**Kick-off: folding camera drone**

We need a small radio-controlled quadcopter with a camera and folding arms, for a brand that sells toys online to teenagers and first-time flyers. Plan for 200,000 a year. It travels by parcel, and most returns in this trade are for broken propellers, dead motors and arms damaged in the post.

What it must do:

- Folded, with its propellers on, it fits a tray pocket of 190 x 180 x 60 mm.
- It weighs no more than 160 g ready to fly.
- It flies for 12 minutes on a charge. The power budget is 20 W in flight, from a 3.7 V nominal supply. It must still climb near the end of the charge.
- An open or folded arm takes a 15 N sideways push at its rotor, against the end of its travel, without damage.
- The arms stay where the user puts them. Moving one out of either position takes at least 2 N at the rotor.
- It sends a live 480p picture to a phone. The user can set the view anywhere from level to 50° down.
- It answers a 2.4 GHz handset at 50 m in the open.
- It charges within three hours from the customer's own USB Micro-B lead.
- The customer changes the battery without tools, and a propeller with one small screwdriver. Our returns desk changes a motor without soldering.
- It is used indoors and outdoors in dry weather.
- It must pass IEC 62115 for electric toys, and its battery UN 38.3 for transport.

The maker is a general toy factory with its own toolroom, moulding, painting, printing, welding and assembly lines. It has regular suppliers of turned, stamped, cast and sintered metal, springs, rubber, foam, composites, motors, batteries and assembled electronics.

The designer's answer:

**What 160 g asks of four rotors**

At the mass limit each rotor lifts 0.39 N. Ideal hover power falls as the disc grows. With 135 mm propellers it is 0.39 x √(0.39 / (2 x 1.2 x 0.0143)) = 1.3 W a rotor. If real blades reach 60% of ideal, the four shafts need about 9 W, which leaves room for gear and motor losses within 20 W.

The simpler layout puts a 55 mm propeller straight on each motor. Its ideal power is 135/55 = 2.45 times higher, so the shafts alone need about 22 W. That breaks the budget before any motor loss, so I take large, slow propellers.

**Getting 289 mm of blades into a 190 mm tray**

Open, the rotors stand 154 mm apart across the craft and 147 mm fore and aft. That leaves nearly 12 mm between neighbouring discs, but the craft measures 289 x 282 mm over its tips. A rigid frame can't fit the tray.

Arms that fold upward would put the lift on the latch all through the flight: 0.5 N x 37.5 mm = 19 mN m. Arms that swing sideways on vertical pivots carry lift on flat faces, and their latch sees only the drive's reaction of a few mN m. I choose those. The pivots are at x ±45, y ±53.5, and all four arms fold toward the middle. At 37.5 mm from pivot to rotor, the folded pods clear each other by about 3 mm at their screw bosses.

**Small motors, geared down**

A coreless brushed motor, 8.5 x 20 mm, gives 0.65 mN m per ampere. At its lasting 1.5 A, less 0.15 A idling, that is 0.88 mN m. A hover needs an estimated 3.6 mN m at 5,000 rpm, so direct drive is out.

A 9-tooth pinion on a 55-tooth wheel gives 6.11 to 1. With 88% passed on, the rotor gets 0.88 x 6.11 x 0.88 = 4.7 mN m lasting, and 6.5 at a 2 A limit. Full power is about 6,000 rpm, so thrust is (6,000/5,000)² = 1.44 times the weight. The torque there is about 5.2 mN m, above the lasting rating, so full power is for bursts.

Brushless motors would outlast these, but need three leads through each hinge instead of two.

Module 0.4 puts the centres 12.8 mm apart. The pinion is nylon, which bears a tight press on a plain 1 mm shaft; the wheel is acetal. The 2 mm hardened stainless shaft runs in two oil-filled bronze bushes, 17 mm apart between centres. An acetal stem pressed on its end drives the propeller through a flat, so the propeller's screw carries no torque.

**A hinge that is part of the hull**

A separate metal pin would need its own seats in both hull halves. Instead, each half carries part of a 5.5 mm moulded journal, and a 1.7 mm screw from below draws them together. The arm's 5.7 mm bore turns on them, and a 6 x 1 mm O-ring squeezed to 0.8 mm damps it.

A sprung tongue under the arm carries a pip, 8.9 mm from the pivot. It drops 0.37 mm into an eye at each end of travel. I estimate 110 mN m to leave an eye, or 110/37.5 = 2.9 N at the rotor.

The hard stop is the shoulder's wall. A 15 N push makes 15 x 0.0375 = 0.56 N m. With the arm open, that wall ends only about 4.5 mm out from the pivot, so it takes some 125 N. Buttresses back it in both halves.

**A pack that comes out to charge**

One 1,200 mAh pouch cell holds 4.4 Wh; 20 W for 12 minutes takes 4.0. It lies in the belly close to the middle, for balance.

A cell fixed in the hull could charge in place, but the customer couldn't swap it. I give the pack its own case, with the charger and USB socket at its front end. It clicks in from below on two latches, and a blade connector mates over the last 4 mm. While it is fitted the USB socket is covered, so it can only charge outside the craft.

The case and lid are flame-retardant PC-ABS, welded shut. The cell has a protection board and 1.2 mm above it to swell.

**Board, camera and wires**

The flight board, 40 x 58 mm, sits level above the pack. Each motor has its own plug at a corner. The leads run through the beam, round the hinge's hub and through a clip in the shoulder. Opening an arm frees about 10 mm of lead, which bows inside the shoulder. A shunt on the board measures each motor's current; the firmware holds it to 2 A and switches a stalled motor off after 0.1 s.

The aerial is a free wire of about 31 mm, a quarter wave at 2.4 GHz. The bought camera sits in a two-part housing on trunnions, with O-rings for friction, and tilts from 0 to 60°. Dry use lets me vent the pods and the belly under the video board.

**Shapes that leave the mould straight**

At 200,000 hulls and 800,000 arms a year, injection moulding suits all the structure. It is ABS, for toughness and a good surface, mostly 1 mm thick. The hull's walls have 1 to 2° of draft and most ribs 0.6°. The hull's parting line steps into the shoulders, so the tool opens them without slides. Pockets for the battery's barbs are open upward for the same reason. The arms split at mid-height, which gives access for the drive and the leads. The propellers are polypropylene, which bends in a crash where a stiffer plastic would snap.

**Building and repairing it**

The motor and gear train go into the upper arm from below, the stem is pressed on from above, and two screws close the arm. Boards, camera and arms drop into the lower hull. The upper hull, with its rim and cover fitted, closes over them, and eight screws go in from below. The battery and then the propellers follow.

To change a motor, the returns desk takes out the same eight screws, unplugs one lead pair and fits a complete arm.

**Check against the memo**

- Tray: met, with the rotor guards off. Folded with blades as stowed, 165 x 157 x 53 mm against 190 x 180 x 60.
- Mass: to be checked with the rotor guards. I aimed at 130 g; the pieces add up to about 143 g, which leaves 17 g for all four guards and the boards' chips, which aren't in the model.
- 12 minutes at 20 W and 3.7 V: to be tested; on paper it takes 90% of the cell.
- 20 W in flight: the motors take about 14 W hovering, but 4 x 1.7 A x 3.7 V = 25 W at full power. The firmware must cap that, unless the buyer confirms 20 W as an average.
- Climb near empty: an estimated 1.25 times the weight at 3.3 V, but 1.25 x 143 / 160 = 1.12 at the mass limit; to be tested.
- 15 N on an arm: not shown. The stresses in stop, journal and beam must be worked out, then tested.
- 2 N to move an arm: estimated 2.9 N, to be tested.
- View: met, 0 to 60° down against 0 to 50°. The 480p picture comes from bought modules; its link to a phone is to be tested.
- 50 m of radio reach: to be tested.
- Charging: 1.2 Ah / 0.58 A = 2.1 h, plus the taper at the end; to be tested.
- Battery, propeller and motor changes: met, by two finger latches, one screw a propeller and a plug on each arm's leads.
- IEC 62115: missed until every rotor has its guard; then to be tested.
- UN 38.3: to be tested.
- Parcel post: the packed craft is to be drop-tested.
- Dry outdoor use: flight in wind to be tested.
- Volume: the processes suit it, but cavities, cycle times and assembly time must be worked out; the tooling is not costed.

The weak spots stay open. Thrust margin is modest: if the guarded craft climbs poorly, it needs stronger motors. Brushes wear, and the motor's maker must still give their life. Nothing latches the stowed blades, so the tray, not drawn yet, must hold them. The user must also turn the blades aside and open the front arms first.

**Bare blades in a beginner's living room**

The blade tips are the outermost part of the open craft, and at 6,000 rpm they move at 0.0675 x 628 = 42 m/s, enough to cut a hand or injure an eye. Each rotor must have a guard before release, and it must come off for folding, because the stowed discs overlap. Each pod has two openings at its outer end for the guard's feet, but the guard itself has to be worked out. Its rim must stand some 30 mm above those openings, share the nearly 12 mm between discs with its neighbour's, and keep the whole guard to about 4 g. A push on its far side also acts on the hinge from nearly three times the rotor's distance. The model that follows and my mass, climb and flight-time figures are still without guards, except that the climb at the mass limit allows for their weight.

design.py (build123d, millimetres) builds the pieces and their assembly, and ends with product, the parts list, where each made piece names the folder of its shop programs. Its other words: bodies: what moves as one, the first standing still; joins: how the copies of a body hold; joints: a tree, each at 0 in the pose drawn; stops: copies that meet at the end of a range; couples: gears, screws, belts and cables; followers: pushed along until they touch; cables: drawn only; order: each copy with the way it comes from, and how far; show: about six seconds of the product at work; limbs: a latch, tab or flap that bends as part of its piece; yearly: how many are made in a year; spec: the ratings, loads, sizes and flows of such a product; drives: what moves each axis; balances: it walks, flies, swims or balances. Part 1 of 2:

FILE: design.py
import functools
import math

from build123d import *


# x to the craft's right, y toward the nose, z up. Outlines are corners (x, y, radius); a half outline runs from tail to nose.
WALL = 1.0
DRAFT = math.tan(math.radians(1))
RIB_DRAFT = math.tan(math.radians(0.6))
CUT, KEEP = Mode.SUBTRACT, Mode.INTERSECT

# Tapping screws for plastics: thread, length, pilot, clearance hole, counterbore
SMALL, SMALL_LENGTH, SMALL_PILOT, SMALL_CLEAR, SMALL_BORE = 1.4, 5, 1.1, 1.6, 3.0
LARGE, LARGE_LENGTH, LARGE_PILOT, LARGE_CLEAR, LARGE_BORE = 1.7, 6, 1.35, 1.9, 3.6
SMALL_BOSS, LARGE_BOSS = 3.0, 3.6

# Body
SEAM_Z = 16
BODY = [(0, -75.2, 120), (24, -71.8, 4), (27.4, -55, 80), (29.4, -33, 35), (25.8, -15, 20), (25.8, 11.2, 2), (32.1, 17.4, 2), (30.8, 66, 14), (0, 74, 70)]
BELLY_KNEE, BELLY_RISE, BELLY_R = 40, 8.5, 80  # the belly is flat between the knees and rises at this angle beyond them
DECK_Y, DECK_Z, DECK_R = 5, 27.5, 1150  # crest and radius of the arched deck
LEDGE_Y, LEDGE_Z, LEDGE_TILT = -73, 21.6, 3.7  # the sloping ledge that carries the rim
RIM_END = -12
BAND = [(0, -64.2, 120), (18.3, -62.6, 3.5), (20.2, -51, 60), (22.4, -37, 14), (19.1, -27, 6)]
BAND_END_X = 21
RIM_TOP_Z, RIM_TOP_TILT = 25.7, 1.9
RIM_PEGS, RIM_PEG = [(13, -66.6), (24.3, -38)], 1.8
SHELL_SCREWS, SHELL_BOSS_Z = [(13, -54), (21, 55)], 11
DECK_WINDOWS = [[(0, -50, 0), (12.5, -50, 3), (13, -37, 2), (4, -37, 1), (4, -27, 1), (14, -27, 3), (18.5, 10, 3), (0, 10, 0)],
                [(0, 14, 0), (20, 14, 3), (26, 21, 3), (25, 42, 3), (7.5, 42, 2), (7.5, 51.5, 2), (17.5, 51.5, 2), (17.5, 64, 2), (11.5, 64, 2), (11.5, 57.5, 2), (0, 57.5, 0)]]
WALL_KEYS = [(0, -74, 90), (25.8, 0, 180), (-25.8, 0, 0), (31.9, 25, 180), (-31.9, 25, 0)]  # ribs that locate the upper shell: place, heading

# Cover
CROWN_Y, CROWN_Z, CROWN_ALONG, CROWN_ACROSS = 3, 33, 540, 130
COVER = [(0, -56.4, 0), (15.4, -56.4, 5), (19.2, -22, 100), (23.7, 9.7, 1.5), (31.7, 17.5, 2), (30.5, 65.7, 14), (0, 73.6, 70)]
BEVEL_LOW_Z, BEVEL_HIGH_Z = 25, 34
BEVEL_LOW = [(0, -59, 0), (17.2, -59, 7), (21.9, -22, 100), (26.5, 8.7, 1.5), (35.2, 17, 4), (31.8, 66.7, 15), (0, 74.8, 70)]
BEVEL_HIGH = [(0, -44.8, 0), (8.4, -44.8, 0.5), (14, -22, 100), (18.8, 12, 1.5), (25.2, 19.5, 1), (23, 59, 9), (0, 64.5, 50)]
BUTTON_Y, BUTTON_D, BUTTON_NECK, BUTTON_ROOT_Y, BUTTON_SLOT = -11.5, 11.4, 4.4, -19.4, 0.6
COVER_SCREWS, COVER_SPIGOT = [(9, -32), (12, 47)], 1.7

# Shoulders and arm hinges
PIVOT_X, PIVOT_Y = 45, 53.5
SHOULDER = [(21, -53, 0), (42, -62.4, 0.6), (48.9, -60.7, 0.6), (52.9, -53.3, 0.6), (51.2, -47.3, 0.6), (21, -26.2, 0)]
RIDGE, RIDGE_FALL = [(18, -40.1, 23), (56, -58.9, 24)], 0.11
SHOULDER_FOOT_Z, SHOULDER_ROUND, FORK_LOW_Z, FORK_HIGH_Z, EAVES_Z = 9.6, 3.2, 11.6, 20.7, 21
FOLDED = {-1: -4, 1: 4}  # degrees outward from the body's length, rear and front
OPEN = 122
EYE_R, EYE_D, EYE_HOLE, EYE_LOW_Z, EYE_HIGH_Z = 8.9, 3.6, 1.7, 10.2, 12.2
JOURNAL_D, JOURNAL_SPLIT_Z, HUB_BORE, HUB_D = 5.5, 15.2, 5.7, 7.6
RING_BORE, RING_CORD, RING_GAP = 6, 1, 0.8  # O-ring 6 x 1, squeezed 20%
LEAD, THIN_LEAD, CELL_LEAD, LEAD_GRIP = 0.8, 0.6, 1.6, 0.75  # motors, lamps and video, cell; the slot that pinches a motor's leads
SHOULDER_CLIP, SHOULDER_CLIP_WAY, SHOULDER_CLIP_Z = (33, -48), 125, 12.8  # holds the leads behind their slack: place, heading, floor of its slot

# Arm: x from the hinge toward the rotor
ARM_LENGTH = 37.5
BEAM_R, BEAM_LOW_Z, ARM_SEAM_Z, BEAM_HIGH_Z, BEAM_BEVEL = 6.7, 12.4, 16.8, 20.5, 1.2
KNUCKLE_X = 3  # the beam's bevels end here
POD_R, POD_BACK_R, POD_FLANK, POD_LOW_Z, POD_HIGH_Z = 13.7, 19.2, 70, 5.2, 25.6
POD_CORNER = 1.6
FOOT_D, FOOT_Z = 4.9, 4.6
FEET_X = (ARM_LENGTH - 19.6, ARM_LENGTH + 14.1)
SPOKE_PITCH, SPOKE_TOP_Z, POCKET_Z = 45, 28, 25
PLINTH_R, PLINTH_Z, TUBE_D, TUBE_HIGH_Z = 4.3, 29.4, 4.9, 32.9
TOWER_R, TOWER_Z, LOBE_R, LOBE_WIDTH, SLOT_WIDTH, SLOT_Z = 5.5, 35, 7, 3.4, 3.2, 28.8
TOWER_DIMPLE = 1.4
GUARD_Y, GUARD_Z = (2.6, 10.2), 20.3
LEAD_NOTCH, LEAD_NOTCH_Z = 50, 14.8  # half angle and top of the leads' way out of the knuckle
TONGUE_ROOT_X, TONGUE_WIDTH, TONGUE_TIP_WIDTH = 15.3, 7.8, 3.4  # detent
PIP, PIP_FLANK, PIP_PRELOAD = 0.65, 55, 0.08  # the pip's height and flank angle, and how far the eye bends its tongue when seated
LOWER_TUBE_D, SEAT_LOW_Z, GRIP_Z = 6, 20, 28.3
CHANNEL_R, CHANNEL_WIDTH, ARM_CLIP_X, ARM_CLIP_Z = 5.3, 1.6, 11.5, 19  # the leads' way down the tower, and their clip in the beam

# Rotor drive
MODULE, PINION_TEETH, GEAR_TEETH, SHIFT = 0.4, 9, 55, 0.4
BACKLASH, DEDENDUM = 0.1, 1.4  # the teeth run free with the centres 0.1 off either way
RATIO = GEAR_TEETH / PINION_TEETH
MOTOR_X = ARM_LENGTH - MODULE * (PINION_TEETH + GEAR_TEETH) / 2
MOTOR_D, MOTOR_LENGTH, MOTOR_SHAFT, MOTOR_Z = 8.5, 20, 1, 11  # 8520 coreless can
PINION_Z, PINION_WIDTH, PINION_BORE = 6.8, 3.4, 0.95
GEAR_Z, GEAR_WIDTH, GEAR_HUB_D, GEAR_HUB_LENGTH = 7.5, 2.2, 4, 4.5
SHAFT_D, SHAFT_LENGTH, SHAFT_HEAD_D, SHAFT_HEAD = 2, 33, 3.2, 0.6
SHAFT_SEAT_D, SHAFT_TIP_D = 2.1, 1.8  # knurled; the tip passes through the bushes with its knurl
BUSH_D, BUSH_LENGTH, WASHER_D, WASHER = 3, 3, 3.2, 0.3
KNURL_PRESS, MOTOR_PRESS = 0.01, 0.09  # interference in plastic; a knurl stands 0.1 higher across and bites by that much more
BUSH_PRESS = 0.015  # 0.5% of hoop strain, which ABS bears for good; each bush is shut in between its shoulder and the stem or washer
END_FLOAT = 0.25
TUBE_LOW_Z = GEAR_Z + GEAR_HUB_LENGTH + WASHER + END_FLOAT

# Propeller and its stem
STEM_D, STEM_Z, STEM_HIGH_Z, STEM_FLAT, STEM_FLAT_Z = 4.4, 32.95, 48.6, 1.5, 43
PROPELLER_R, SLEEVE_D, SLEEVE_Z, HUB_Z, HUB_RECESS = 67.5, 6.3, 37.1, 53.4, 4.8
HUB_HEAD = [(9.4, 0, 2.4), (0, 5, 5), (-9.4, 0, 2.4), (0, -5, 5)]
HUB_FLAT_D, HUB_FALL = 9.6, 12  # beyond the flat, the head's ends fall away at this angle
BLADE_PLAN = [(0, -3.2, 0), (19.5, -14.6, 5), (PROPELLER_R, -5.5, 4.2), (PROPELLER_R, 3.9, 4.2), (19, 8.5, 30), (0, 3.6, 0)]
# radius, leading edge (y, z), trailing edge (y, z), thickness
BLADE = [(0, 3.6, 52.5, -3.2, 49.6, 1.3), (10, 6.6, 53.1, -9, 46.3, 1.15), (20, 8.5, 52.9, -14.4, 43.2, 1.03), (32, 7.8, 52.1, -12.6, 44.6, 0.93),
         (45, 6.4, 51, -10, 47, 0.85), (57, 5.2, 50.2, -7.8, 48.3, 0.8), (69, 4, 49.7, -5.5, 48.8, 0.8)]
CAMBER = 0.011

# Battery
CELL, CELL_SWELL = (30, 53, 9), 1.2  # 903050 pouch with its protection board, and the room over it
CELL_PAD, CELL_PAD_ROOM = (28, 8, 1.5), 1.1  # foam at each end, squeezed by 30%
POWER_Y, POWER_PITCH, POWER_BODY = 24, 4, (9, 4, 6.4)  # blade connector
POWER_BLADE, POWER_ENGAGE = (0.6, 2), 4
CHARGER, CHARGER_CORNER = (30.2, 10, 0.8), 1  # the charge board stands across the front of the pack, between the bulkhead and its sockets
CHARGER_Y = POWER_Y - POWER_BODY[1] / 2 - CHARGER[2]
USB_X, USB_BODY, USB_PROUD = -10, (7.5, 5.1, 2.5), 0.75  # USB Micro-B receptacle
CHARGE_LAMP_X = 12.5
BULKHEAD_Y, BULKHEAD_GAP = CHARGER_Y - 0.2 - WALL, 13
CELL_Y = BULKHEAD_Y - CELL_PAD_ROOM - CELL[1] / 2
PACK_WIDTH, PACK_Y = 32.8, (CELL_Y - CELL[1] / 2 - CELL_PAD_ROOM - WALL, POWER_Y + POWER_BODY[1] / 2 + 0.3 + WALL)
PACK_Z = 0.6  # the pack lies back from the belly, so that the craft lands on its shell
CELL_Z = PACK_Z + WALL
CASE_Z = CELL_Z + CELL[2] + CELL_SWELL
DIRECTOR, DIRECTOR_WIDTH = 0.3, 0.5  # the ridge that melts in the ultrasonic weld
LID_Z = CASE_Z + DIRECTOR
LATCH_GAP, LATCH_THICK, LATCH_NECK, LATCH_WIDTH, LATCH_Z = 1.25, 0.95, 11, 25, 1.6
BARB, BARB_WIDTH, LIP, LIP_WIDTH = 0.8, 3.3, 1.4, 13.6
WELL_WIDTH, WELL_LENGTH, WELL_DEPTH, WELL_ROUND = 15, 15, 9, 6  # room for a fingertip behind each latch
BAY_PLAY, BAY_CHAMFER, LID_CHAMFER = 0.2, 0.8, 0.7
PACK_CORNERS = (1.5, 4)  # rear and front differ, so that the pack goes in one way round only
BAY_Y = (PACK_Y[0] - LATCH_GAP - LATCH_THICK, PACK_Y[1] + LATCH_GAP + LATCH_THICK)
BAY_X, BAY_Z, BAY_LATCH_X, BAY_SIDE_Z = PACK_WIDTH / 2 + BAY_PLAY, LID_Z + WALL + BAY_PLAY, LATCH_WIDTH / 2 + 0.5, 5

# Boards
BOARD_X, BOARD_Y, BOARD_Z, BOARD_THICK = 20, (-28, 30), 18, 0.8
BOARD_SCREWS = [(9, -25), (8, POWER_Y)]  # the front pair flanks the battery header
BOARD_TOP = BOARD_Z + BOARD_THICK
MOTOR_SOCKET_X, LAMP_SOCKET_X, SMALL_SOCKET_Y = 14.5, 6.8, 16
BAROMETER = (13.5, -3)
PAD_SIZE, PAD_THICK, PAD_CORNER, PAD_SQUEEZE = 6, 5, 1, 0.3  # squeezed by a quarter over the sensor
PAD_TOP = BOARD_TOP + PAD_THICK - PAD_SQUEEZE
ANTENNA = (-3.5, -25.8)
SWITCH_Y, SWITCH_HEIGHT, SWITCH_TRAVEL, SWITCH_GAP = BUTTON_Y + 4, 5, 0.25, 0.2  # under the tongue's free end, where its stroke is longest
VIDEO_Y, VIDEO_Z, VIDEO_SIZE, VIDEO_SCREW_X = 43, 11.2, (28, 18, 0.8), 11.5
VENTS_Y = (47.5, 56)

# Camera and lamps
CAMERA_Y, CAMERA_Z, CAMERA_R, CAMERA_HALF, CAMERA_TILT = 64, 11.65, 7, 7.5, 60
SNOUT_R, SNOUT_LENGTH, TRUNNION_D, TRUNNION_LENGTH = 4.3, 9, 3, 2.6
LENS_D, SENSOR = 6, (8, 3.5)
CRADLE_X = CAMERA_HALF + RING_GAP
LAMP_X, LAMP_Y = 14, 67.6

QUADRANTS = [(-1, -1), (1, -1), (-1, 1), (1, 1)]  # rear left, rear right, front left, front right
BLADE_ANGLES = [64.5, 108, 59, 117.5]


def polar(r, degrees):
    return r * math.cos(math.radians(degrees)), r * math.sin(math.radians(degrees))


def both(places):
    return [(side * x, y) for x, y in places for side in (-1, 1)]


def whole(half):
    """The closed outline of a symmetric half."""
    return [c for c in half if c[0] or c[2]] + [(-x, y, r) for x, y, r in reversed(half) if x]


def oblong(x0, x1, y0, y1, r=0):
    return [(x0, y0, r), (x1, y0, r), (x1, y1, r), (x0, y1, r)]


def turned(corners, degrees, about=(0, 0)):
    c, s = polar(1, degrees)
    return [(about[0] + x * c - y * s, about[1] + x * s + y * c, r) for x, y, r in corners]


def outline(corners, inset=0, z=0):
    """The sketch through the corners, moved inward by inset, at height z."""
    if sum(a[0] * b[1] - b[0] * a[1] for a, b in zip(corners, corners[1:] + corners[:1])) < 0:
        corners = corners[::-1]
    points, bends = [Vector(x, y, z) for x, y, _ in corners], []
    for k, p in enumerate(points):
        come, go = (p - points[k - 1]).normalized(), (points[(k + 1) % len(points)] - p).normalized()
        turn, middle = math.atan2(come.cross(go).Z, come.dot(go)), Vector(0, 0, 1).cross(come + go).normalized()
        p, side = p + middle * (inset / math.cos(turn / 2)), math.copysign(1, turn)
        r = corners[k][2] and max(corners[k][2] - side * inset, 0.2)
        reach = r * math.tan(abs(turn) / 2)
        bends.append((p - come * reach, p + middle * (side * r * (1 / math.cos(turn / 2) - 1)), p + go * reach, r))
    edges = []
    for before, (a, b, c, r) in zip(bends[-1:] + bends, bends):
        edges += [Edge.make_line(before[2], a)] + ([Edge.make_three_point_arc(a, b, c)] if r else [])
    return Face(Wire(edges))


def tapered(shape, levels, mode=Mode.ADD):
    """Lofts an outline through levels (z, inset): a drafted or bevelled extrusion."""
    sketch = shape if callable(shape) else functools.partial(outline, shape)
    return loft([sketch(inset, z) for z, inset in levels], ruled=True, mode=mode)


def upright(corners, z0, z1, mode=Mode.ADD):
    return extrude(outline(corners, 0, z0), z1 - z0, dir=(0, 0, 1), mode=mode)


def across(corners, x0, x1, mode=Mode.ADD):
    """Extrudes a profile (y, z, radius) along x."""
    return extrude(Plane.YZ * outline(corners, 0, x0), x1 - x0, dir=(1, 0, 0), mode=mode)


def round_part(profile, places=((0, 0),), mode=Mode.ADD):
    """Revolves a profile of (diameter, z) about the vertical through each place."""
    ends = [(0, profile[-1][1], 0), (0, profile[0][1], 0)]
    one = revolve(Plane.XZ * outline([(d / 2, z, 0) for d, z in profile] + ends), Axis.Z, mode=Mode.PRIVATE).solid()
    parts = [one.moved(Location(place)) for place in places]
    if mode != Mode.PRIVATE:
        add(parts, mode=mode)
    return parts


def post(places, d, tip, root, mode=Mode.ADD):
    """A drafted boss or cored hole, d across at its tip."""
    return round_part([(d, tip), (d + 2 * RIB_DRAFT * abs(root - tip), root)], places, mode)


def hole(places, d, z0, z1, mode=CUT):
    return round_part([(d, z0), (d, z1)], places, mode)


def rib(corners, tip, root, mode=Mode.ADD):
    """A drafted rib or pocket, as drawn at its tip."""
    return tapered(corners, [(tip, 0), (root, -RIB_DRAFT * abs(root - tip))], mode)


def deck_z(y):
    return DECK_Z - DECK_R + math.sqrt(DECK_R ** 2 - (y - DECK_Y) ** 2)


def ledge_z(y):
    return LEDGE_Z + (y - LEDGE_Y) * math.tan(math.radians(LEDGE_TILT))


def belly_z(y):
    return max(abs(y) - BELLY_KNEE, 0) * math.tan(math.radians(BELLY_RISE))


def crown_z(x, y):
    return CROWN_Z - x * x / (2 * CROWN_ACROSS) - (y - CROWN_Y) ** 2 / (2 * CROWN_ALONG)


def under_deck(drop=0, mode=KEEP):
    a, b, c = [(y, deck_z(y) - drop) for y in (-100, DECK_Y, 100)]
    with BuildSketch(Plane.YZ) as side:
        with BuildLine():
            ThreePointArc(a, b, c)
            Polyline(c, (c[0], 0), (a[0], 0), a)
        make_face()
    return extrude(side.sketch, 80, both=True, mode=mode)


def under_ledge(drop=0, mode=KEEP):
    return across([(-100, 0, 0), (100, 0, 0), (100, ledge_z(100) - drop, 0), (-100, ledge_z(-100) - drop, 0)], -80, 80, mode)


def over_belly(lift=0, mode=KEEP):
    r, knee = BELLY_R - lift, BELLY_KNEE - lift * math.tan(math.radians(BELLY_RISE / 2))
    end = lift + (90 - knee) * math.tan(math.radians(BELLY_RISE))
    return across([(-90, end, 0), (-knee, lift, r), (knee, lift, r), (90, end, 0), (90, 40, 0), (-90, 40, 0)], -60, 60, mode)


def quadrant(corners, sx, sy):
    """An outline of the rear right corner, mirrored to another."""
    return [(sx * x, -sy * y, r) for x, y, r in corners]


PIVOTS = [(sx * PIVOT_X, sy * PIVOT_Y) for sx, sy in QUADRANTS]
PLATEAU = whole(BAND + [(BAND_END_X, RIM_END, 0), (45, RIM_END, 0), (45, 90, 0), (0, 90, 0)])


def heading(sx, sy, swing):
    """Which way an arm points when it has swung out so far."""
    return math.degrees(math.atan2(-sy * math.cos(math.radians(swing)), sx * math.sin(math.radians(swing))))


def eye_place(sx, sy, swing):
    x, y = polar(EYE_R, heading(sx, sy, swing))
    return sx * PIVOT_X + x, sy * PIVOT_Y + y


EYES = [eye_place(sx, sy, swing) for sx, sy in QUADRANTS for swing in (FOLDED[sy], OPEN)]


def pip_d(z):
    """The width of the detent's cone at height z, as the eye has it."""
    return EYE_HOLE + 2 * (z - EYE_HIGH_Z) / math.tan(math.radians(PIP_FLANK))


def fork(sx, sy):
    """The room that an arm sweeps; its two straight sides are the hinge's stops."""
    a, b, r = 90 - FOLDED[sy], 90 - OPEN, BEAM_R + 0.02
    corners = turned([(20, r, 0)], a) + turned([(-r / math.sin(math.radians(a - b) / 2), 0, 0)], (a + b) / 2) + turned([(20, -r, 0)], b) + turned([(24, 0, 0)], (a + b) / 2)
    return quadrant([(x + PIVOT_X, y - PIVOT_Y, 0) for x, y, _ in corners], sx, sy)


@functools.cache
def upper_form(w):
    """The upper shell's outside (w = 0), or what lies w inside it."""
    low = SEAM_Z - w
    with BuildPart() as step:
        rib_levels = [(18, w - 0.2), (30, w + 0.2)]
        upright(oblong(-60, 60, -90, 20), 18, 30)
        tapered(PLATEAU, rib_levels, CUT)
        under_ledge(w, CUT)
    with BuildPart() as roof:
        tapered(SHOULDER, [(low, w - w * DRAFT), (EAVES_Z - 0.3 * w, w + 0.1), (EAVES_Z + 4, 2.7 + 1.2 * w)])
        way = (Vector(RIDGE[1][:2]) - Vector(RIDGE[0][:2])).normalized()
        gable = [(-20, -20, 0), (20, -20, 0), (20, -20 * RIDGE_FALL - w, 0), (0, -w, 0), (-20, -20 * RIDGE_FALL - w, 0)]
        loft([Plane(end, x_dir=Vector(0, 0, 1).cross(way), z_dir=way) * outline(gable) for end in (Vector(RIDGE[0]) - way * 10, Vector(RIDGE[1]))], ruled=True, mode=KEEP)
        mirror(about=Plane.YZ)
        mirror(about=Plane.XZ)
    with BuildPart() as form:
        tapered(whole(BODY), [(low, w - w * DRAFT), (SEAM_Z + 14, w + 14 * DRAFT)])
        under_deck(w)
        add(step.part, mode=CUT)
        add(roof.part)
    return form.part


@functools.cache
def lower_form(w):
    """The lower shell's outside (w = 0), or what lies w inside it."""
    high = SEAM_Z + w
    with BuildPart() as form:
        tapered(whole(BODY), [(-1, w + 2 * DRAFT * (SEAM_Z + 1)), (high, w - 2 * DRAFT * w)])
        over_belly(w)
        bowl = [(SHOULDER_FOOT_Z + SHOULDER_ROUND - down, SHOULDER_ROUND + 0.1 - out) for down, out in (polar(SHOULDER_ROUND - w, a) for a in range(12, 85, 18))]
        for sx, sy in QUADRANTS:
            loft([outline(quadrant(SHOULDER, sx, sy), inset, z) for z, inset in bowl])
            tapered(quadrant(SHOULDER, sx, sy), [bowl[-1], (high, w - w * DRAFT)])
    return form.part


def fork_cuts(z, mode=CUT):
    past = SEAM_Z + math.copysign(1, SEAM_Z - z)
    return [tapered(fork(sx, sy), [(z, RIB_DRAFT * (abs(z - SEAM_Z) - 2)), (past, -3 * RIB_DRAFT)], mode) for sx, sy in QUADRANTS]


def stop_blocks(root, back):
    """Buttresses behind each fork's two stops, from the seam to root; the open arm's begins at back, and a web ties it to the journal"""
    buttress = [(x, y - BEAM_R, 0) for x, y in ((back, -3.5), (8, -3.5), (8, 0.5), (4.5, 0.5), (4.5, 5), (0.5, 5), (0.5, 0.2), (1.6, 0.2), (1.6, -0.35), (back, -0.35))]
    for sx, sy in QUADRANTS:
        for swing, block in ((FOLDED[sy], oblong(10.5, 20, BEAM_R - 0.5, BEAM_R + 1.6)), (OPEN, buttress)):
            rib(quadrant(turned(block, 90 - swing, (PIVOT_X, -PIVOT_Y)), sx, sy), SEAM_Z, root)


def lamp_holes(mode=CUT):
    return [extrude(Face(Wire.make_circle(1.53, Plane((side * LAMP_X, LAMP_Y, SEAM_Z), z_dir=(0, 1, 0)))), 8, mode=mode) for side in (-1, 1)]


def trunnion_seats():
    extrude(Face(Wire.make_circle(TRUNNION_D / 2 + 0.1, Plane((-12, CAMERA_Y, CAMERA_Z), z_dir=(1, 0, 0)))), 24, mode=CUT)


def camera_opening(mode=CUT):
    """Its rear edge stops the camera's snout at full tilt."""
    s, c, y = math.sin(math.radians(CAMERA_TILT)), math.cos(math.radians(CAMERA_TILT)), CAMERA_Y
    for _ in range(3):
        y = CAMERA_Y + ((CAMERA_Z - belly_z(y) - WALL) * c - SNOUT_R) / s
    return rib(oblong(-CAMERA_HALF - 0.3, CAMERA_HALF + 0.3, y, 80), 2, SEAM_Z + 1, mode)


def lead_clip(place, heading, half, root, floor):
    """A rib across the leads' way, with a slot that pinches two of them and a mouth that leads them in"""
    way = math.copysign(1, floor - root)
    neck, tip = floor + way * 2.1 * LEAD, floor + way * (2.1 * LEAD + 0.5)
    tapered(turned(oblong(-0.45, 0.45, -half, half), heading, place), [(tip, 0), (root, -DRAFT * abs(root - tip))])
    slot = turned(oblong(-0.6, 0.6, -LEAD_GRIP / 2, LEAD_GRIP / 2), heading, place)
    tapered(slot, [(floor, 0.02), (neck, -0.01), (tip, -0.4)], CUT)


def bay_form(levels):
    """The room for the pack and its latches, through levels (z, inset)."""
    tapered(whole([(BAY_X, y + end * BAY_PLAY, r) for y, end, r in zip(PACK_Y, (-1, 1), PACK_CORNERS)]), levels)
    tapered(oblong(-BAY_LATCH_X, BAY_LATCH_X, *BAY_Y), levels)


@functools.cache
def finger_wells(w):
    """The scoops behind the two latches (w = 0), or what lies w outside them."""
    with BuildPart() as wells:
        for y, end in zip(BAY_Y, (-1, 1)):
            far, top = WELL_LENGTH + w, WELL_DEPTH + w
            across([(y + end * out, z, r) for out, z, r in ((-1, -1, 0), (-1, top, 0), (far, top, WELL_ROUND + w), (far + 0.5, -1, 0))], -WELL_WIDTH, WELL_WIDTH)
        rib(oblong(-WELL_WIDTH / 2 - w, WELL_WIDTH / 2 + w, -70, 70), WELL_DEPTH + 2, -2, KEEP)
    return wells.part


@functools.cache
def lower_recesses():
    """What is sunk into the lower shell from below: the battery bay, its finger wells and the screws' counterbores"""
    with BuildPart() as sunk:
        mouth = RIB_DRAFT * (BAY_Z - BAY_CHAMFER)
        bay_form([(BAY_Z, 0), (BAY_CHAMFER, -mouth), (-0.5, -mouth - BAY_CHAMFER - 0.5)])
        add(finger_wells(0))
        post(both(SHELL_SCREWS), LARGE_BORE, SHELL_BOSS_Z - 1.8, -1)
        post(PIVOTS, LARGE_BORE, JOURNAL_SPLIT_Z - 1.8, SHOULDER_FOOT_Z - 1)
    return sunk.part


@functools.cache
def make_lower_shell():
    with BuildPart() as inside:
        bay_form([(BAY_Z + WALL, -WALL), (0, -WALL - RIB_DRAFT * (BAY_Z + WALL))])  # bay walls
        add(finger_wells(WALL))
        post(both([(VIDEO_SCREW_X, VIDEO_Y)]), SMALL_BOSS, VIDEO_Z, 0)
        post(both(SHELL_SCREWS), LARGE_BORE + 2 * WALL, SHELL_BOSS_Z, 0)
        for side in (-1, 1):
            rib(oblong(side * CRADLE_X, side * (CRADLE_X + WALL), CAMERA_Y - 4, 75), CAMERA_Z, 0)  # camera cradle
        for x, y, way in WALL_KEYS:
            rib(turned(oblong(0, 3.4, -WALL / 2, WALL / 2), way, (x, y)), SEAM_Z, 0)
        stop_blocks(SHOULDER_FOOT_Z, 1)  # short, so that the leads pass behind it
        add(lower_form(WALL / 2), mode=KEEP)
    with BuildPart() as shell:
        add(lower_form(0))
        add(lower_form(WALL), mode=CUT)
        add(inside.part)
        post(both(BOARD_SCREWS), SMALL_BOSS + 0.4, BOARD_Z, BAY_Z)
        rib(oblong(-BAY_X - 0.7, BAY_X + 0.7, SWITCH_Y - 0.45, SWITCH_Y + 0.45), BOARD_Z, BAY_Z)  # backs the board under the switch
        for sx, sy in QUADRANTS:
            lead_clip((sx * SHOULDER_CLIP[0], -sy * SHOULDER_CLIP[1]), heading(sx, sy, 90 - SHOULDER_CLIP_WAY), 1.8, SHOULDER_FOOT_Z + WALL / 2, SHOULDER_CLIP_Z)
        for x, y, way in WALL_KEYS:
            tapered(turned(oblong(WALL + 0.15, 3.4, -WALL / 2, WALL / 2), way, (x, y)), [(SEAM_Z, 0), (SEAM_Z + 1.2, 0.05)])
        fork_cuts(FORK_LOW_Z)
        # detent eyes: one under the open arm, one under the folded arm; between them the pip runs free
        for (sx, sy), pivot in zip(QUADRANTS, PIVOTS):
            upright(turned([(5.6, -2.8, 0), (EYE_R, -1.2, 0), (EYE_R, 1.2, 0), (5.6, 2.8, 0)], heading(sx, sy, OPEN), pivot), EYE_LOW_Z, FORK_LOW_Z)
        round_part([(EYE_D, EYE_LOW_Z), (EYE_D, FORK_LOW_Z + 0.1), (EYE_D - 1.1, EYE_HIGH_Z)], EYES)
        round_part([(1, EYE_HIGH_Z - 1), (pip_d(EYE_HIGH_Z - 0.45), EYE_HIGH_Z - 0.45), (EYE_HOLE, EYE_HIGH_Z)], EYES, CUT)
        # thrust collar and lower half of each journal
        round_part([(HUB_D, SHOULDER_FOOT_Z + 0.5), (HUB_D, BEAM_LOW_Z), (JOURNAL_D, BEAM_LOW_Z), (JOURNAL_D, JOURNAL_SPLIT_Z - 0.3), (JOURNAL_D - 0.6, JOURNAL_SPLIT_Z)], PIVOTS)
        add(lower_recesses(), mode=CUT)
        for places, z in ((PIVOTS, JOURNAL_SPLIT_Z), (both(SHELL_SCREWS), SHELL_BOSS_Z)):
            round_part([(LARGE_CLEAR, z - 3), (LARGE_CLEAR, z - 0.8), (LARGE_BOSS, z - 0.8), (LARGE_BOSS + 0.2, z)], places, CUT)
        hole(both(BOARD_SCREWS), SMALL_PILOT, BAY_Z - 1, BOARD_Z)
        hole(both([(VIDEO_SCREW_X, VIDEO_Y)]), SMALL_PILOT, VIDEO_Z - 5.5, VIDEO_Z)
        # windows in the bay's roof and sides, and the latches' ledges
        for y0, y1 in ((BOARD_SCREWS[0][1] + 3, SWITCH_Y - 2), (SWITCH_Y + 2, POWER_Y - 4.5)):
            rib(oblong(-BAY_X - 2, BAY_X + 2, y0, y1), BAY_SIDE_Z, BAY_Z + 2, CUT)
        upright(oblong(-14.5, 14.5, PACK_Y[0] + 2, BOARD_SCREWS[0][1] - 3, 2), BAY_Z - 1, BAY_Z + 2, CUT)
        upright(oblong(-POWER_BODY[0] / 2 - 0.3, POWER_BODY[0] / 2 + 0.3, POWER_Y - POWER_BODY[1] / 2 - 0.3, POWER_Y + POWER_BODY[1] / 2 + 0.3, 0.5), BAY_Z - 1, BAY_Z + 2, CUT)
        for y in BAY_Y:
            for side in (-1, 1):
                rib(oblong(side * (LATCH_WIDTH / 2 - BARB_WIDTH - 0.3), side * (LATCH_WIDTH / 2 + 0.3), y - 1.5, y + 1.5), LATCH_Z - 0.05, BAY_Z + 2, CUT)
        for k in range(-2, 3):  # vents under the video board
            upright(oblong(3.2 * k - 0.7, 3.2 * k + 0.7, *VENTS_Y, 0.6), -1, 4, CUT)
        camera_opening()
        trunnion_seats()
        lamp_holes()
    return shell.part


def pilots(places, z, end):
    """Pilot holes for the large screws, cored on to end"""
    round_part([(LARGE_PILOT, z - 1), (LARGE_PILOT, z + LARGE_LENGTH - 1), (LARGE_PILOT - 0.2, end)], places, CUT)


def cover_seats(mode=CUT):
    return [p for x, y in both(COVER_SCREWS) for p in hole([(x, y)], SMALL_BOSS + 0.4, deck_z(y) - COVER_SPIGOT, DECK_Z + 1, mode)]


PAD_POCKET = turned(oblong(-PAD_SIZE / 2 - 0.1, PAD_SIZE / 2 + 0.1, -PAD_SIZE / 2 - 0.1, PAD_SIZE / 2 + 0.1, PAD_CORNER), 0, BAROMETER)


def pocket_coring(mode=CUT):
    """Hollows the barometer pad's holder from above."""
    return rib(PAD_POCKET, PAD_TOP + WALL, DECK_Z + 1, mode)


@functools.cache
def make_upper_shell():
    with BuildPart() as inside:
        stop_blocks(EAVES_Z + 4, -2)
        add(upper_form(WALL / 2), mode=KEEP)
    with BuildPart() as shell:
        add(upper_form(0))
        add(upper_form(WALL), mode=CUT)
        add(inside.part)
        fork_cuts(FORK_HIGH_Z)
        for half in DECK_WINDOWS:
            upright(whole(half), 24, 30, CUT)
        # the pocket that holds the barometer's pad down on the board
        mouth = BOARD_TOP + 1.5
        tapered(PAD_POCKET, [(mouth, -WALL), (deck_z(BAROMETER[1]) - 0.2, -WALL - 0.1)])
        tapered(PAD_POCKET, [(PAD_TOP, 0), (mouth + 0.3, -0.02), (mouth, -0.3)], CUT)
        pocket_coring()
        # thrust collar, journal and spigot under each roof
        z = JOURNAL_SPLIT_Z
        round_part([(LARGE_BOSS - 0.2, z - 0.8), (LARGE_BOSS - 0.1, z), (JOURNAL_D - 0.7, z), (JOURNAL_D - 0.12, z + 0.3), (JOURNAL_D, FORK_HIGH_Z), (8.6, FORK_HIGH_Z), (8.7, 22.9)], PIVOTS)
        pilots(PIVOTS, z, 22.4)
        for x, y in both(SHELL_SCREWS):
            round_part([(LARGE_BOSS - 0.1, SHELL_BOSS_Z - 0.8), (LARGE_BOSS + 0.45, deck_z(y) - WALL / 2)], [(x, y)])
            pilots([(x, y)], SHELL_BOSS_Z, SHELL_BOSS_Z + LARGE_LENGTH)
        for x, y in both(COVER_SCREWS):
            post([(x, y)], SMALL_BOSS + 0.4 + 2 * WALL, deck_z(y) - COVER_SPIGOT - WALL, deck_z(y) - WALL / 2)
        cover_seats()
        hole(both(COVER_SCREWS), SMALL_CLEAR, 20, 30)
        for x, y in both(RIM_PEGS):
            post([(x, y)], RIM_PEG + 2 * WALL, ledge_z(y) - 3, ledge_z(y) - WALL / 2)
            hole([(x, y)], RIM_PEG + 0.1, ledge_z(y) - 4, ledge_z(y) + 0.3)
        for side in (-1, 1):
            rib(oblong(side * CRADLE_X, side * (CRADLE_X + WALL), CAMERA_Y - 4, CAMERA_Y + 4), CAMERA_Z, deck_z(CAMERA_Y) - WALL / 2)  # camera keeper
        trunnion_seats()
        lamp_holes()
    return shell.part


@functools.cache
def rim_form(w):
    """The rim's outside (w = 0), or what lies w inside it, before its middle is cut out."""
    outer, inner = whole(BODY[:5] + [(BODY[5][0], 0, 0), (0, 0, 0)]), whole(BAND + [(BAND_END_X + 1.5, 0, 0), (0, 0, 0)])

    def sloping(corners, inset, z, tilt):
        return Location((0, LEDGE_Y, z), (tilt, 0, 0)) * Location((0, -LEDGE_Y, 0)) * outline(corners, inset)

    edge = [(-0.1, -2), (-0.1, 0.5), (0.8, 1.4)] if not w else [(w, -2), (w, 1.3 - 1.1 * w)]
    with BuildPart() as form:
        loft([sloping(outer, inset, LEDGE_Z + lift, LEDGE_TILT) for inset, lift in edge] + [sloping(inner, w - 0.8, RIM_TOP_Z - 0.8 * w, RIM_TOP_TILT)], ruled=True)
    return form.part


@functools.cache
def make_rim():
    with BuildPart() as rim:
        add(rim_form(0))
        add(rim_form(WALL), mode=CUT)
        tapered(PLATEAU, [(18, -0.22), (30, -0.22)], CUT)
        under_ledge(0, CUT)
        for x, y in both(RIM_PEGS):
            z = ledge_z(y)
            round_part([(RIM_PEG - 0.5, z - 3), (RIM_PEG, z - 2.6), (RIM_PEG, z + 2)], [(x, y)])
    return rim.part


@functools.cache
def cover_form(w):
    """The cover's outside (w = 0), or what lies w inside it."""
    sections = []
    for y in range(-65, 86, 30):
        a, b, c = [Vector(x, y, crown_z(x, y) - w) for x in (-40, 0, 40)]
        d, e = Vector(40, y, 15), Vector(-40, y, 15)
        sections.append(Face(Wire([Edge.make_bezier(a, b * 2 - (a + c) / 2, c), Edge.make_line(c, d), Edge.make_line(d, e), Edge.make_line(e, a)])))
    with BuildPart() as form:
        loft([outline(whole(BEVEL_LOW), 1.5 * w, BEVEL_LOW_Z), outline(whole(BEVEL_HIGH), 1.5 * w, BEVEL_HIGH_Z)], ruled=True)
        loft(sections, mode=KEEP)
        tapered(whole(COVER), [(20, w), (35, w)], KEEP)
    return form.part


@functools.cache
def make_cover():
    with BuildSketch(Plane.XY.offset(DECK_Z + 1)) as keyhole:
        for grow, mode in ((BUTTON_SLOT, Mode.ADD), (0, CUT)):
            with Locations((0, BUTTON_Y)):
                Circle(BUTTON_D / 2 + grow, mode=mode)
                Rectangle(BUTTON_NECK + 2 * grow, BUTTON_Y - BUTTON_ROOT_Y, align=(Align.CENTER, Align.MAX), mode=mode)
    with BuildPart() as cover:
        add(cover_form(0))
        add(cover_form(WALL), mode=CUT)
        under_deck(0, CUT)
        extrude(keyhole.sketch, 6, mode=CUT)
        post([(0, SWITCH_Y)], 2, BOARD_TOP + SWITCH_HEIGHT + SWITCH_GAP, crown_z(0, SWITCH_Y) - WALL / 2)  # presses the switch
        for x, y in both(COVER_SCREWS):
            z = deck_z(y) - COVER_SPIGOT
            post([(x, y)], SMALL_BOSS + 0.2, z, crown_z(x, y) - WALL / 2)
            hole([(x, y)], SMALL_PILOT, z, z + 4.7)
    return cover.part


def pod_outline(inset, z):
    r, back = POD_R - inset, POD_BACK_R - inset
    corner = 180 - POD_FLANK + math.degrees(math.acos(r / back))
    a, b, c, d, e, f = [Vector(*polar(*p), z) + Vector(ARM_LENGTH, 0) for p in ((r, POD_FLANK - 180), (r, 0), (r, 180 - POD_FLANK), (back, corner), (back, 180), (back, -corner))]
    sketch = Face(Wire([Edge.make_three_point_arc(a, b, c), Edge.make_line(c, d), Edge.make_three_point_arc(d, e, f), Edge.make_line(f, a)]))
    return sketch.fillet_2d(POD_CORNER - inset, sketch.vertices().sort_by(Axis.X)[:2])


def slot_outline(round_x, square_x, half, inset, z):
    """A strip with one round end."""
    r, way = half - inset, math.copysign(1, round_x - square_x)
    a, b, c, d, e = (round_x, -way * r, z), (round_x + way * r, 0, z), (round_x, way * r, z), (square_x, way * r, z), (square_x, -way * r, z)
    return Face(Wire([Edge.make_three_point_arc(a, b, c), Edge.make_line(c, d), Edge.make_line(d, e), Edge.make_line(e, a)]))


beam_outline = functools.partial(slot_outline, 0, MOTOR_X, BEAM_R)
ROTOR, MOTOR = (ARM_LENGTH, 0), (MOTOR_X, 0)
FEET = [(x, 0) for x in FEET_X]
SCREW_SEAT_Z = ARM_SEAM_Z - 2.8


def tower_slots(mode=CUT):
    slots = []
    for way in (0, 90, 180, 270):
        low, half = SLOT_Z if way else PLINTH_Z + 0.6, SLOT_WIDTH / 2
        profile = [(-half + 0.1, low, half - 0.2), (half - 0.1, low, half - 0.2), (half + 0.2, TOWER_Z + 1, 0), (-half - 0.2, TOWER_Z + 1, 0)]
        slots.append(extrude(Location(MOTOR, way) * (Plane.YZ * outline(profile, 0, 3)), 3, dir=(*polar(1, way), 0), mode=mode))
    return slots


def guard_notches(mode=CUT):
    return [rib(oblong(ARM_LENGTH + 4, ARM_LENGTH + 16, side * GUARD_Y[0], side * GUARD_Y[1]), GUARD_Z, ARM_SEAM_Z - 1, mode) for side in (-1, 1)]


@functools.cache
def upper_arm_room(w):
    """The hollow of beam and pod, w inside their outside."""
    with BuildPart() as room:
        tapered(beam_outline, [(ARM_SEAM_Z - 1, w - DRAFT), (BEAM_HIGH_Z - BEAM_BEVEL - 0.4 * w, w + 0.04), (BEAM_HIGH_Z - w, BEAM_BEVEL + 0.4 * w)])
        tapered(pod_outline, [(ARM_SEAM_Z - 1, w - DRAFT), (POCKET_Z - w, w + 8 * DRAFT)])
    return room.part


@functools.cache
def motor_room():
    """The motor's seat, with crush ribs, a shoulder for its end cap, room over it for the leads to turn, and a flared channel for each"""
    top, grip, ceiling = MOTOR_Z + MOTOR_LENGTH, MOTOR_D - MOTOR_PRESS, TOWER_Z - 1.1
    reach, half = CHANNEL_R + 0.5, CHANNEL_WIDTH / 2
    channel = [(SEAT_LOW_Z - 1, reach + 0.5, half + 0.7), (SEAT_LOW_Z + 1.2, reach + 0.15, half + 0.15), (top + 1.4, reach, half + 0.02), (ceiling - 0.05, reach - 1.2, half)]
    with BuildPart() as room:
        round_part([(MOTOR_D + 0.7, ARM_SEAM_Z), (MOTOR_D + 0.6, SEAT_LOW_Z), (MOTOR_D + 0.3, SEAT_LOW_Z + 0.6), (MOTOR_D + 0.12, GRIP_Z - 0.3), (grip, GRIP_Z), (grip, top),
                    (MOTOR_D - 1.3, top), (MOTOR_D - 1.4, ceiling)], [MOTOR])
        for way in (0, 120, 240):  # crush ribs
            tapered(turned(oblong(grip / 2, 5.5, -0.4, 0.4), way, MOTOR), [(SEAT_LOW_Z, 0.3), (SEAT_LOW_Z + 0.6, 0.01), (GRIP_Z, 0.01)], CUT)
        for way in (-45, 45):
            loft([outline(turned(oblong(2, r, -y, y), way, MOTOR), 0, z) for z, r, y in channel], ruled=True)
        rib(oblong(MOTOR_X + TOWER_R + 1.2, ARM_LENGTH - 3.2, -2.6, 2.6, 0.6), PLINTH_Z - WALL - 0.1, POCKET_Z - 2)  # cores out the plinth
    return room.part


@functools.cache
def make_upper_arm():
    cove = 1.5
    with BuildSketch(Plane.XZ) as blend:
        with Locations((ARM_LENGTH - POD_BACK_R - cove + 0.1, BEAM_HIGH_Z + cove)):
            with Locations((0, -cove - 0.5)):
                Rectangle(cove + 0.4, cove + 0.5, align=Align.MIN)
            Circle(cove, mode=CUT)
    rotor_axis = Axis((ARM_LENGTH, 0, 0), (0, 0, 1))
    with BuildPart() as beam:
        tapered(beam_outline, [(ARM_SEAM_Z, 0), (BEAM_HIGH_Z, 0.06)])
        for side in (-1, 1):
            bevel = [(BEAM_R - BEAM_BEVEL - 1, BEAM_HIGH_Z + 1), (BEAM_R + 1, BEAM_HIGH_Z + 1), (BEAM_R + 1, BEAM_HIGH_Z - BEAM_BEVEL - 1)]
            across([(side * y, z, 0) for y, z in bevel], KNUCKLE_X, ARM_LENGTH, CUT)
    with BuildPart() as arm:
        tapered(pod_outline, [(ARM_SEAM_Z, 0), (POD_HIGH_Z - 0.4, 9 * DRAFT), (POD_HIGH_Z, 0.55)])
        round_part([(2 * POD_R - 1.6, POD_HIGH_Z), (2 * PLINTH_R - 1, SPOKE_TOP_Z)], [ROTOR])
        for k in range(-3, 4):  # pockets between the spokes
            rib(turned([(3.2, 0, 0.3), (12, -3, 0.3), (12.4, 0, 6), (12, 3, 0.3)], k * SPOKE_PITCH, ROTOR), POCKET_Z, PLINTH_Z, CUT)
        add(beam.part)
        revolve(blend.sketch.rotate(rotor_axis, -14), rotor_axis, 28)
        tapered(functools.partial(slot_outline, ARM_LENGTH, MOTOR_X, PLINTH_R), [(POCKET_Z - 0.5, -0.06), (PLINTH_Z - 1.2, 0), (PLINTH_Z, 1.2)])
        post([ROTOR], TUBE_D, TUBE_HIGH_Z, PLINTH_Z - 1)
        round_part([(2 * TOWER_R + 0.1, POCKET_Z - 0.5), (2 * TOWER_R - 0.4, TOWER_Z - 1), (2 * TOWER_R - 2, TOWER_Z)], [MOTOR])
        for way in (-45, 45):  # lobes over the leads' channels
            loft([outline(turned(oblong(2, r, -half, half, 0.5), way, MOTOR), 0, z) for z, r, half in
                  ((POCKET_Z - 0.5, LOBE_R + 0.2, LOBE_WIDTH / 2 + 0.2), (TOWER_Z - 1.4, LOBE_R, LOBE_WIDTH / 2), (TOWER_Z, LOBE_R - 1.3, LOBE_WIDTH / 2 - 0.3))], ruled=True)
        round_part([(TOWER_DIMPLE - 0.5, TOWER_Z - 0.15), (TOWER_DIMPLE, TOWER_Z)], [MOTOR], CUT)
        round_part([(SMALL_BOSS + 0.6, ARM_SEAM_Z), (SMALL_BOSS + 0.45, GUARD_Z + 0.6), (SMALL_BOSS - 0.8, GUARD_Z + 1.3)], FEET[1:])
        add(upper_arm_room(WALL), mode=CUT)
        # hub, shaft tube, motor seat and screw bosses
        round_part([(HUB_D - 0.3, BEAM_LOW_Z), (HUB_D, BEAM_LOW_Z + 0.3), (HUB_D + 0.15, BEAM_HIGH_Z - 1.6), (10.4, BEAM_HIGH_Z - 1.6), (10.4, BEAM_HIGH_Z - 0.5)])
        rib(oblong(2.2, 4.2, 0.8 - BEAM_R, BEAM_R - 0.8), ARM_SEAM_Z, BEAM_HIGH_Z - 0.6)  # carries the stop's force from the wall to the hub
        lead_clip((ARM_CLIP_X, 0), 0, 1.8, BEAM_HIGH_Z - WALL / 2, ARM_CLIP_Z)
        post([ROTOR], LOWER_TUBE_D, TUBE_LOW_Z, POCKET_Z - WALL / 2)
        post([MOTOR], 2 * TOWER_R, SEAT_LOW_Z, POCKET_Z - WALL / 2)
        for way in (-45, 45):
            rib(turned(oblong(2, LOBE_R, -LOBE_WIDTH / 2 - 0.3, LOBE_WIDTH / 2 + 0.3, 0.5), way, MOTOR), SEAT_LOW_Z, POCKET_Z - WALL / 2)
        post(FEET[:1], SMALL_BOSS, SCREW_SEAT_Z + 1, BEAM_HIGH_Z - WALL / 2)
        post(FEET[1:], SMALL_BOSS, SCREW_SEAT_Z + 1, ARM_SEAM_Z + 0.5)
        rib(oblong(FEET_X[1] - 1.9, FEET_X[1] - 1, -1.2, 1.2), ARM_SEAM_Z, POCKET_Z - WALL / 2)
        add(motor_room(), mode=CUT)
        tower_slots()
        guard_notches()
        for k in range(-2, 3):  # vents at the pockets' inner ends
            upright(turned([(3.8, 0, 0.5), (9.2, -1.8, 0.5), (9.2, 1.8, 0.5)], k * SPOKE_PITCH, ROTOR), POCKET_Z - 2, POCKET_Z + 0.1, CUT)
        seat, ring = BUSH_D - BUSH_PRESS, FORK_HIGH_Z - RING_GAP
        round_part([(seat + 0.3, TUBE_LOW_Z), (seat, TUBE_LOW_Z + 0.3), (seat, TUBE_LOW_Z + BUSH_LENGTH), (SHAFT_D + 0.68, TUBE_LOW_Z + BUSH_LENGTH), (SHAFT_D + 0.44, TUBE_HIGH_Z - BUSH_LENGTH),
                    (seat, TUBE_HIGH_Z - BUSH_LENGTH), (seat, TUBE_HIGH_Z - 0.3), (seat + 0.3, TUBE_HIGH_Z)], [ROTOR], CUT)
        round_part([(HUB_BORE, BEAM_LOW_Z), (HUB_BORE + 0.15, ring), (RING_BORE + 2.5 * RING_CORD, ring), (RING_BORE + 2.5 * RING_CORD, BEAM_HIGH_Z)], mode=CUT)
        post(FEET, SMALL_PILOT - 0.05, SCREW_SEAT_Z + SMALL_LENGTH + 0.6, SCREW_SEAT_Z, CUT)
    return arm.part


@functools.cache
def lower_arm_form(w):
    """The lower arm's outside (w = 0), or what lies w inside it."""
    high = ARM_SEAM_Z + w
    with BuildPart() as form:
        foot = [(POD_LOW_Z + w, w + 0.18)] if w else [(POD_LOW_Z, 0.7), (POD_LOW_Z + 0.5, 0.18)]
        tapered(pod_outline, foot + [(high, w - w * DRAFT)])
        tapered(beam_outline, [(BEAM_LOW_Z + w, w + 0.08), (high, w - w * DRAFT)])
    return form.part


@functools.cache
def lower_arm_recesses():
    """What is sunk into the lower arm from below: the leads' notch and the screws' counterbores."""
    with BuildPart() as sunk:
        upright([(0, 0, 0), (*polar(12, 180 - LEAD_NOTCH), 0), (*polar(12, 180 + LEAD_NOTCH), 0)], BEAM_LOW_Z - 1, LEAD_NOTCH_Z)
        post(FEET, SMALL_BORE, SCREW_SEAT_Z, FOOT_Z - 1)
    return sunk.part

@functools.cache
def make_lower_arm():
    with BuildPart() as arm:
        add(lower_arm_form(0))
        round_part([(FOOT_D - 0.1, FOOT_Z), (FOOT_D + 0.2, ARM_SEAM_Z)], FEET)
        add(lower_arm_form(WALL), mode=CUT)
        post(FEET, FOOT_D - 0.1, ARM_SEAM_Z, POD_LOW_Z + WALL / 2)  # screw bosses
        rib(oblong(FEET_X[0] + 2, MOTOR_X - 2.6, -WALL / 2, WALL / 2), MOTOR_Z - 0.05, POD_LOW_Z + WALL / 2)  # keeps the motor up
        add(lower_arm_recesses(), mode=CUT)
        round_part([(SMALL_CLEAR, SCREW_SEAT_Z - 1), (SMALL_CLEAR, SCREW_SEAT_Z + 1), (SMALL_BOSS + 0.06, SCREW_SEAT_Z + 1), (SMALL_BOSS + 0.14, ARM_SEAM_Z)], FEET, CUT)
        hole([(0, 0)], HUB_D + 0.1, BEAM_LOW_Z - 1, BEAM_LOW_Z + 2)
        for k in range(-2, 3):  # vents in the floor
            upright(turned([(2.5, 0, 0.8), (10.8, -3.4, 1), (10.8, 3.4, 1)], k * 55, ROTOR), POD_LOW_Z - 1, POD_LOW_Z + 2, CUT)
        # detent tongue and its pip
        root, half, tip = TONGUE_WIDTH / 2, TONGUE_TIP_WIDTH / 2, EYE_R - 1.4
        side = [(tip, half, 0.8), (TONGUE_ROOT_X, root, 0.3), (TONGUE_ROOT_X, root + 1.1, 0.6), (tip - 1, root + 1.1, 1.6)]
        upright(side + [(x, -y, r) for x, y, r in reversed(side)], BEAM_LOW_Z - 1, BEAM_LOW_Z + 2, CUT)
        round_part([(pip_d(z + PIP_PRELOAD), z) for z in (BEAM_LOW_Z - PIP, BEAM_LOW_Z)], [(EYE_R, 0)])
    return arm.part


def teeth(count, shift, addendum, phase):
    """The sketch of an involute wheel, 20 degree pressure angle."""
    alpha, pitch = math.radians(20), MODULE * count / 2
    base, root, tip = pitch * math.cos(alpha), pitch - MODULE * (DEDENDUM - shift), pitch + MODULE * (addendum + shift)
    involute = lambda a: math.tan(a) - a
    thick = MODULE * (math.pi / 2 + 2 * shift * math.tan(alpha)) - BACKLASH / 2
    half = lambda r: math.degrees(thick / (2 * pitch) + involute(alpha) - involute(math.acos(min(base / r, 1))))
    start, edges = max(base, root), []
    for k in range(count):
        at = lambda r, side, tooth=k + phase: (*polar(r, tooth * 360 / count + side * half(r)), 0)
        for side in (-1, 1):
            edges += [Edge.make_line(at(root, side), at(start, side))] if start > root else []
            edges.append(Edge.make_spline([at(start + (tip - start) * f, side) for f in (0, 0.15, 0.4, 0.7, 1)]))
        edges += [Edge.make_line(at(tip, -1), at(tip, 1)), Edge.make_line(at(root, 1), at(root, -1, k + phase + 1))]
    return Face(Wire(edges))


@functools.cache
def make_pinion():
    with BuildPart() as pinion:
        extrude(teeth(PINION_TEETH, SHIFT, 0.85, 0), PINION_WIDTH, dir=(0, 0, 1))
        round_part([(PINION_BORE, 0), (PINION_BORE, PINION_WIDTH - 0.3), (MOTOR_SHAFT + 0.2, PINION_WIDTH)], mode=CUT)  # pressed on to the plain shaft, flush with its end
    return pinion.part


@functools.cache
def make_main_gear():
    rim = MODULE * GEAR_TEETH - 3.6
    with BuildPart() as gear:
        extrude(teeth(GEAR_TEETH, -SHIFT, 1, 0), GEAR_WIDTH, dir=(0, 0, 1))
        hole([(0, 0)], rim, WALL, GEAR_WIDTH)
        hole([polar(5.8, 60 * k) for k in range(6)], 4.2, 0, WALL)
        post([(0, 0)], GEAR_HUB_D, GEAR_HUB_LENGTH, WALL / 2)
        round_part([(SHAFT_SEAT_D + 0.4, 0), (SHAFT_SEAT_D - KNURL_PRESS, 0.3), (SHAFT_SEAT_D - KNURL_PRESS, GEAR_HUB_LENGTH)], mode=CUT)
    return gear.part


SHAFT_JOURNAL = (GEAR_HUB_LENGTH - 0.2, STEM_Z - GEAR_Z)


def shaft_profile(journal_d):
    head = [(SHAFT_HEAD_D - 0.4, -SHAFT_HEAD), (SHAFT_HEAD_D, 0.2 - SHAFT_HEAD), (SHAFT_HEAD_D, 0), (SHAFT_SEAT_D + 0.3, 0), (SHAFT_SEAT_D, 0.15)]
    step = [(SHAFT_SEAT_D, SHAFT_JOURNAL[0]), (journal_d, SHAFT_JOURNAL[0])] if journal_d < SHAFT_SEAT_D else []
    return head + step + [(journal_d, SHAFT_JOURNAL[1]), (SHAFT_TIP_D, SHAFT_JOURNAL[1] + 0.3), (SHAFT_TIP_D, SHAFT_LENGTH - 0.4), (SHAFT_TIP_D - 0.4, SHAFT_LENGTH)]


@functools.cache
def make_rotor_shaft():
    with BuildPart() as shaft:
        round_part(shaft_profile(SHAFT_D))  # hardened, the journal ground, knurled under the gear and the stem
    return shaft.part


def stem_form(play, mode):
    """The stem's tapered outside with its driving flat; with play, the propeller's socket"""
    with BuildPart() as form:
        round_part([(STEM_D + 2 * play, STEM_Z), (STEM_D - 0.3 + 2 * play, STEM_HIGH_Z - 0.3), (STEM_D - 0.9 + 6 * play, STEM_HIGH_Z)])
        tapered(oblong(STEM_FLAT + play, 4, -4, 4), [(STEM_FLAT_Z + 4 * play, 0.06), (STEM_HIGH_Z + 0.4, 0)], CUT)
    add(form.part, mode=mode)


@functools.cache
def make_stem():
    with BuildPart() as stem:
        stem_form(0, Mode.ADD)
        round_part([(SHAFT_TIP_D + 0.6, STEM_Z), (SHAFT_TIP_D - KNURL_PRESS, STEM_Z + 0.7), (SHAFT_TIP_D - KNURL_PRESS, GEAR_Z + SHAFT_LENGTH)], mode=CUT)  # pressed home on the shaft's end, which sets the end float
        hole([(0, 0)], SMALL_PILOT, STEM_HIGH_Z - 4.8, STEM_HIGH_Z)
    return stem.part


@functools.cache
def under_blade(depth):
    """All below one blade's upper face (depth 0), its middle (0.5) or its lower face (1)."""
    sections = []
    for r, y1, z1, y0, z0, thick in BLADE:
        z = lambda y: z0 + (z1 - z0) * (y - y0) / (y1 - y0) + CAMBER * (y - y0) * (y1 - y) - depth * thick * (1 - 0.25 * ((y + 1) / 14) ** 2)
        a, c = Vector(r, -17, z(-17)), Vector(r, 11, z(11))
        b, d, e = Vector(r, -3, z(-3)) * 2 - (a + c) / 2, Vector(r, 11, 30), Vector(r, -17, 30)
        sections.append(Wire([Edge.make_bezier(a, b, c), Edge.make_line(c, d), Edge.make_line(d, e), Edge.make_line(e, a)]))
    return Solid.make_loft(sections)


@functools.cache
def make_propeller_b():
    """Turns anticlockwise, seen from above."""
    with BuildPart() as head:
        tapered(HUB_HEAD, [(45, -0.1), (HUB_Z - 0.3, 0.05), (HUB_Z + 0.1, 0.45)])
        round_part([(HUB_FLAT_D + 10, 44), (HUB_FLAT_D + 10, HUB_Z - 5 * math.tan(math.radians(HUB_FALL))), (HUB_FLAT_D, HUB_Z)], mode=KEEP)
    with BuildPart() as blade:
        upright(BLADE_PLAN, 35, HUB_Z + 2)
        add(under_blade(0), mode=KEEP)
        add(head.part)
        for x in (3, 4.8):  # gussets at the trailing edge's root
            across([(-2, 46, 0), (-3 - 0.55 * x, 46, 0), (-3 - 0.55 * x, 49 - 0.2 * x, 0), (-2, HUB_Z - 0.8, 0)], x - 0.35, x + 0.35)
        upright(oblong(-12, 0, -12, 12), 30, HUB_Z + 2, CUT)
        add(under_blade(1), mode=CUT)
    with BuildPart() as propeller:
        with PolarLocations(0, 2):
            add(blade.part)
        round_part([(SLEEVE_D - 0.3, SLEEVE_Z), (SLEEVE_D, SLEEVE_Z + 0.3), (SLEEVE_D + 0.3, HUB_Z - 1)])
        stem_form(0.04, CUT)
        hole([(0, 0)], SMALL_CLEAR, STEM_HIGH_Z, HUB_Z)
        post([(0, 0)], HUB_RECESS - 0.1, STEM_HIGH_Z + WALL, HUB_Z, CUT)
    return propeller.part


@functools.cache
def make_propeller_a():
    """Turns clockwise, seen from above."""
    with BuildPart() as propeller:
        add(mirror(make_propeller_b(), Plane.XZ, mode=Mode.PRIVATE))
    return propeller.part


PACK = whole([(PACK_WIDTH / 2, y, r) for y, r in zip(PACK_Y, PACK_CORNERS)])
PACK_ENDS = [(PACK_Y[0], -1), (PACK_Y[1], 1)]


def pack_form(w, mode):
    return tapered(PACK, [(PACK_Z + w, w + RIB_DRAFT * (CASE_Z - PACK_Z - w)), (CASE_Z, w)], mode)


def latch_face(z):
    """How far the latch's outer face stands from the end of the case."""
    return LATCH_GAP + LATCH_THICK + RIB_DRAFT * (LATCH_Z - z)


def latch_back(z):
    """The same for its inner face."""
    return LATCH_GAP - 0.2 * (z - PACK_Z) / (CASE_Z - WALL - PACK_Z)


@functools.cache
def latch(y, way):
    """It hangs from the case's rim: a neck, a cross bar with a barb at each end, and between them a lip for the fingertip."""
    root, face, ears = CASE_Z - WALL, latch_face(LATCH_Z), LATCH_Z + 2.8
    along = lambda profile: [(y + way * out, z, 0) for out, z in profile]
    leaf = [(-0.5, CASE_Z), (-0.5, root), (latch_back(root), root), (LATCH_GAP, PACK_Z), (face, PACK_Z), (face, LATCH_Z), (latch_face(CASE_Z - 0.6), CASE_Z - 0.6), (latch_face(CASE_Z) - 0.6, CASE_Z)]
    tee = [(LATCH_WIDTH / 2, PACK_Z - 1, 0), (LATCH_WIDTH / 2, ears, 0), (LATCH_NECK / 2 + 0.1, ears + 1.2, 1), (LATCH_NECK / 2, CASE_Z + 1, 0)]
    with BuildPart() as hook:
        across(along(leaf), -LATCH_WIDTH, LATCH_WIDTH)
        extrude(Plane.XZ * outline(whole(tee)), 50, both=True, mode=KEEP)
        for side in (-1, 1):
            edge = side * (LATCH_WIDTH - BARB_WIDTH) / 2
            across(along([(face - 0.4, LATCH_Z), (face + BARB, LATCH_Z), (face + BARB, LATCH_Z + 0.4), (face - 0.4, ears - 0.1)]), edge - BARB_WIDTH / 2, edge + BARB_WIDTH / 2)
        upright(oblong(-LIP_WIDTH / 2, LIP_WIDTH / 2, y + way * (face - 0.6), y + way * (face + LIP), 0.5), PACK_Z, LATCH_Z)
    return hook.part


@functools.cache
def make_battery_case():
    with BuildPart() as case:
        pack_form(0, Mode.ADD)
        for y, way in PACK_ENDS:  # pinched to let go
            add(latch(y, way))
        pack_form(WALL, CUT)
        for side in (-1, 1):  # bulkhead between the cell and the charge board
            rib(oblong(side * BULKHEAD_GAP / 2, side * (PACK_WIDTH / 2 - 0.6), BULKHEAD_Y, BULKHEAD_Y + WALL), CASE_Z, PACK_Z + WALL / 2)
    return case.part
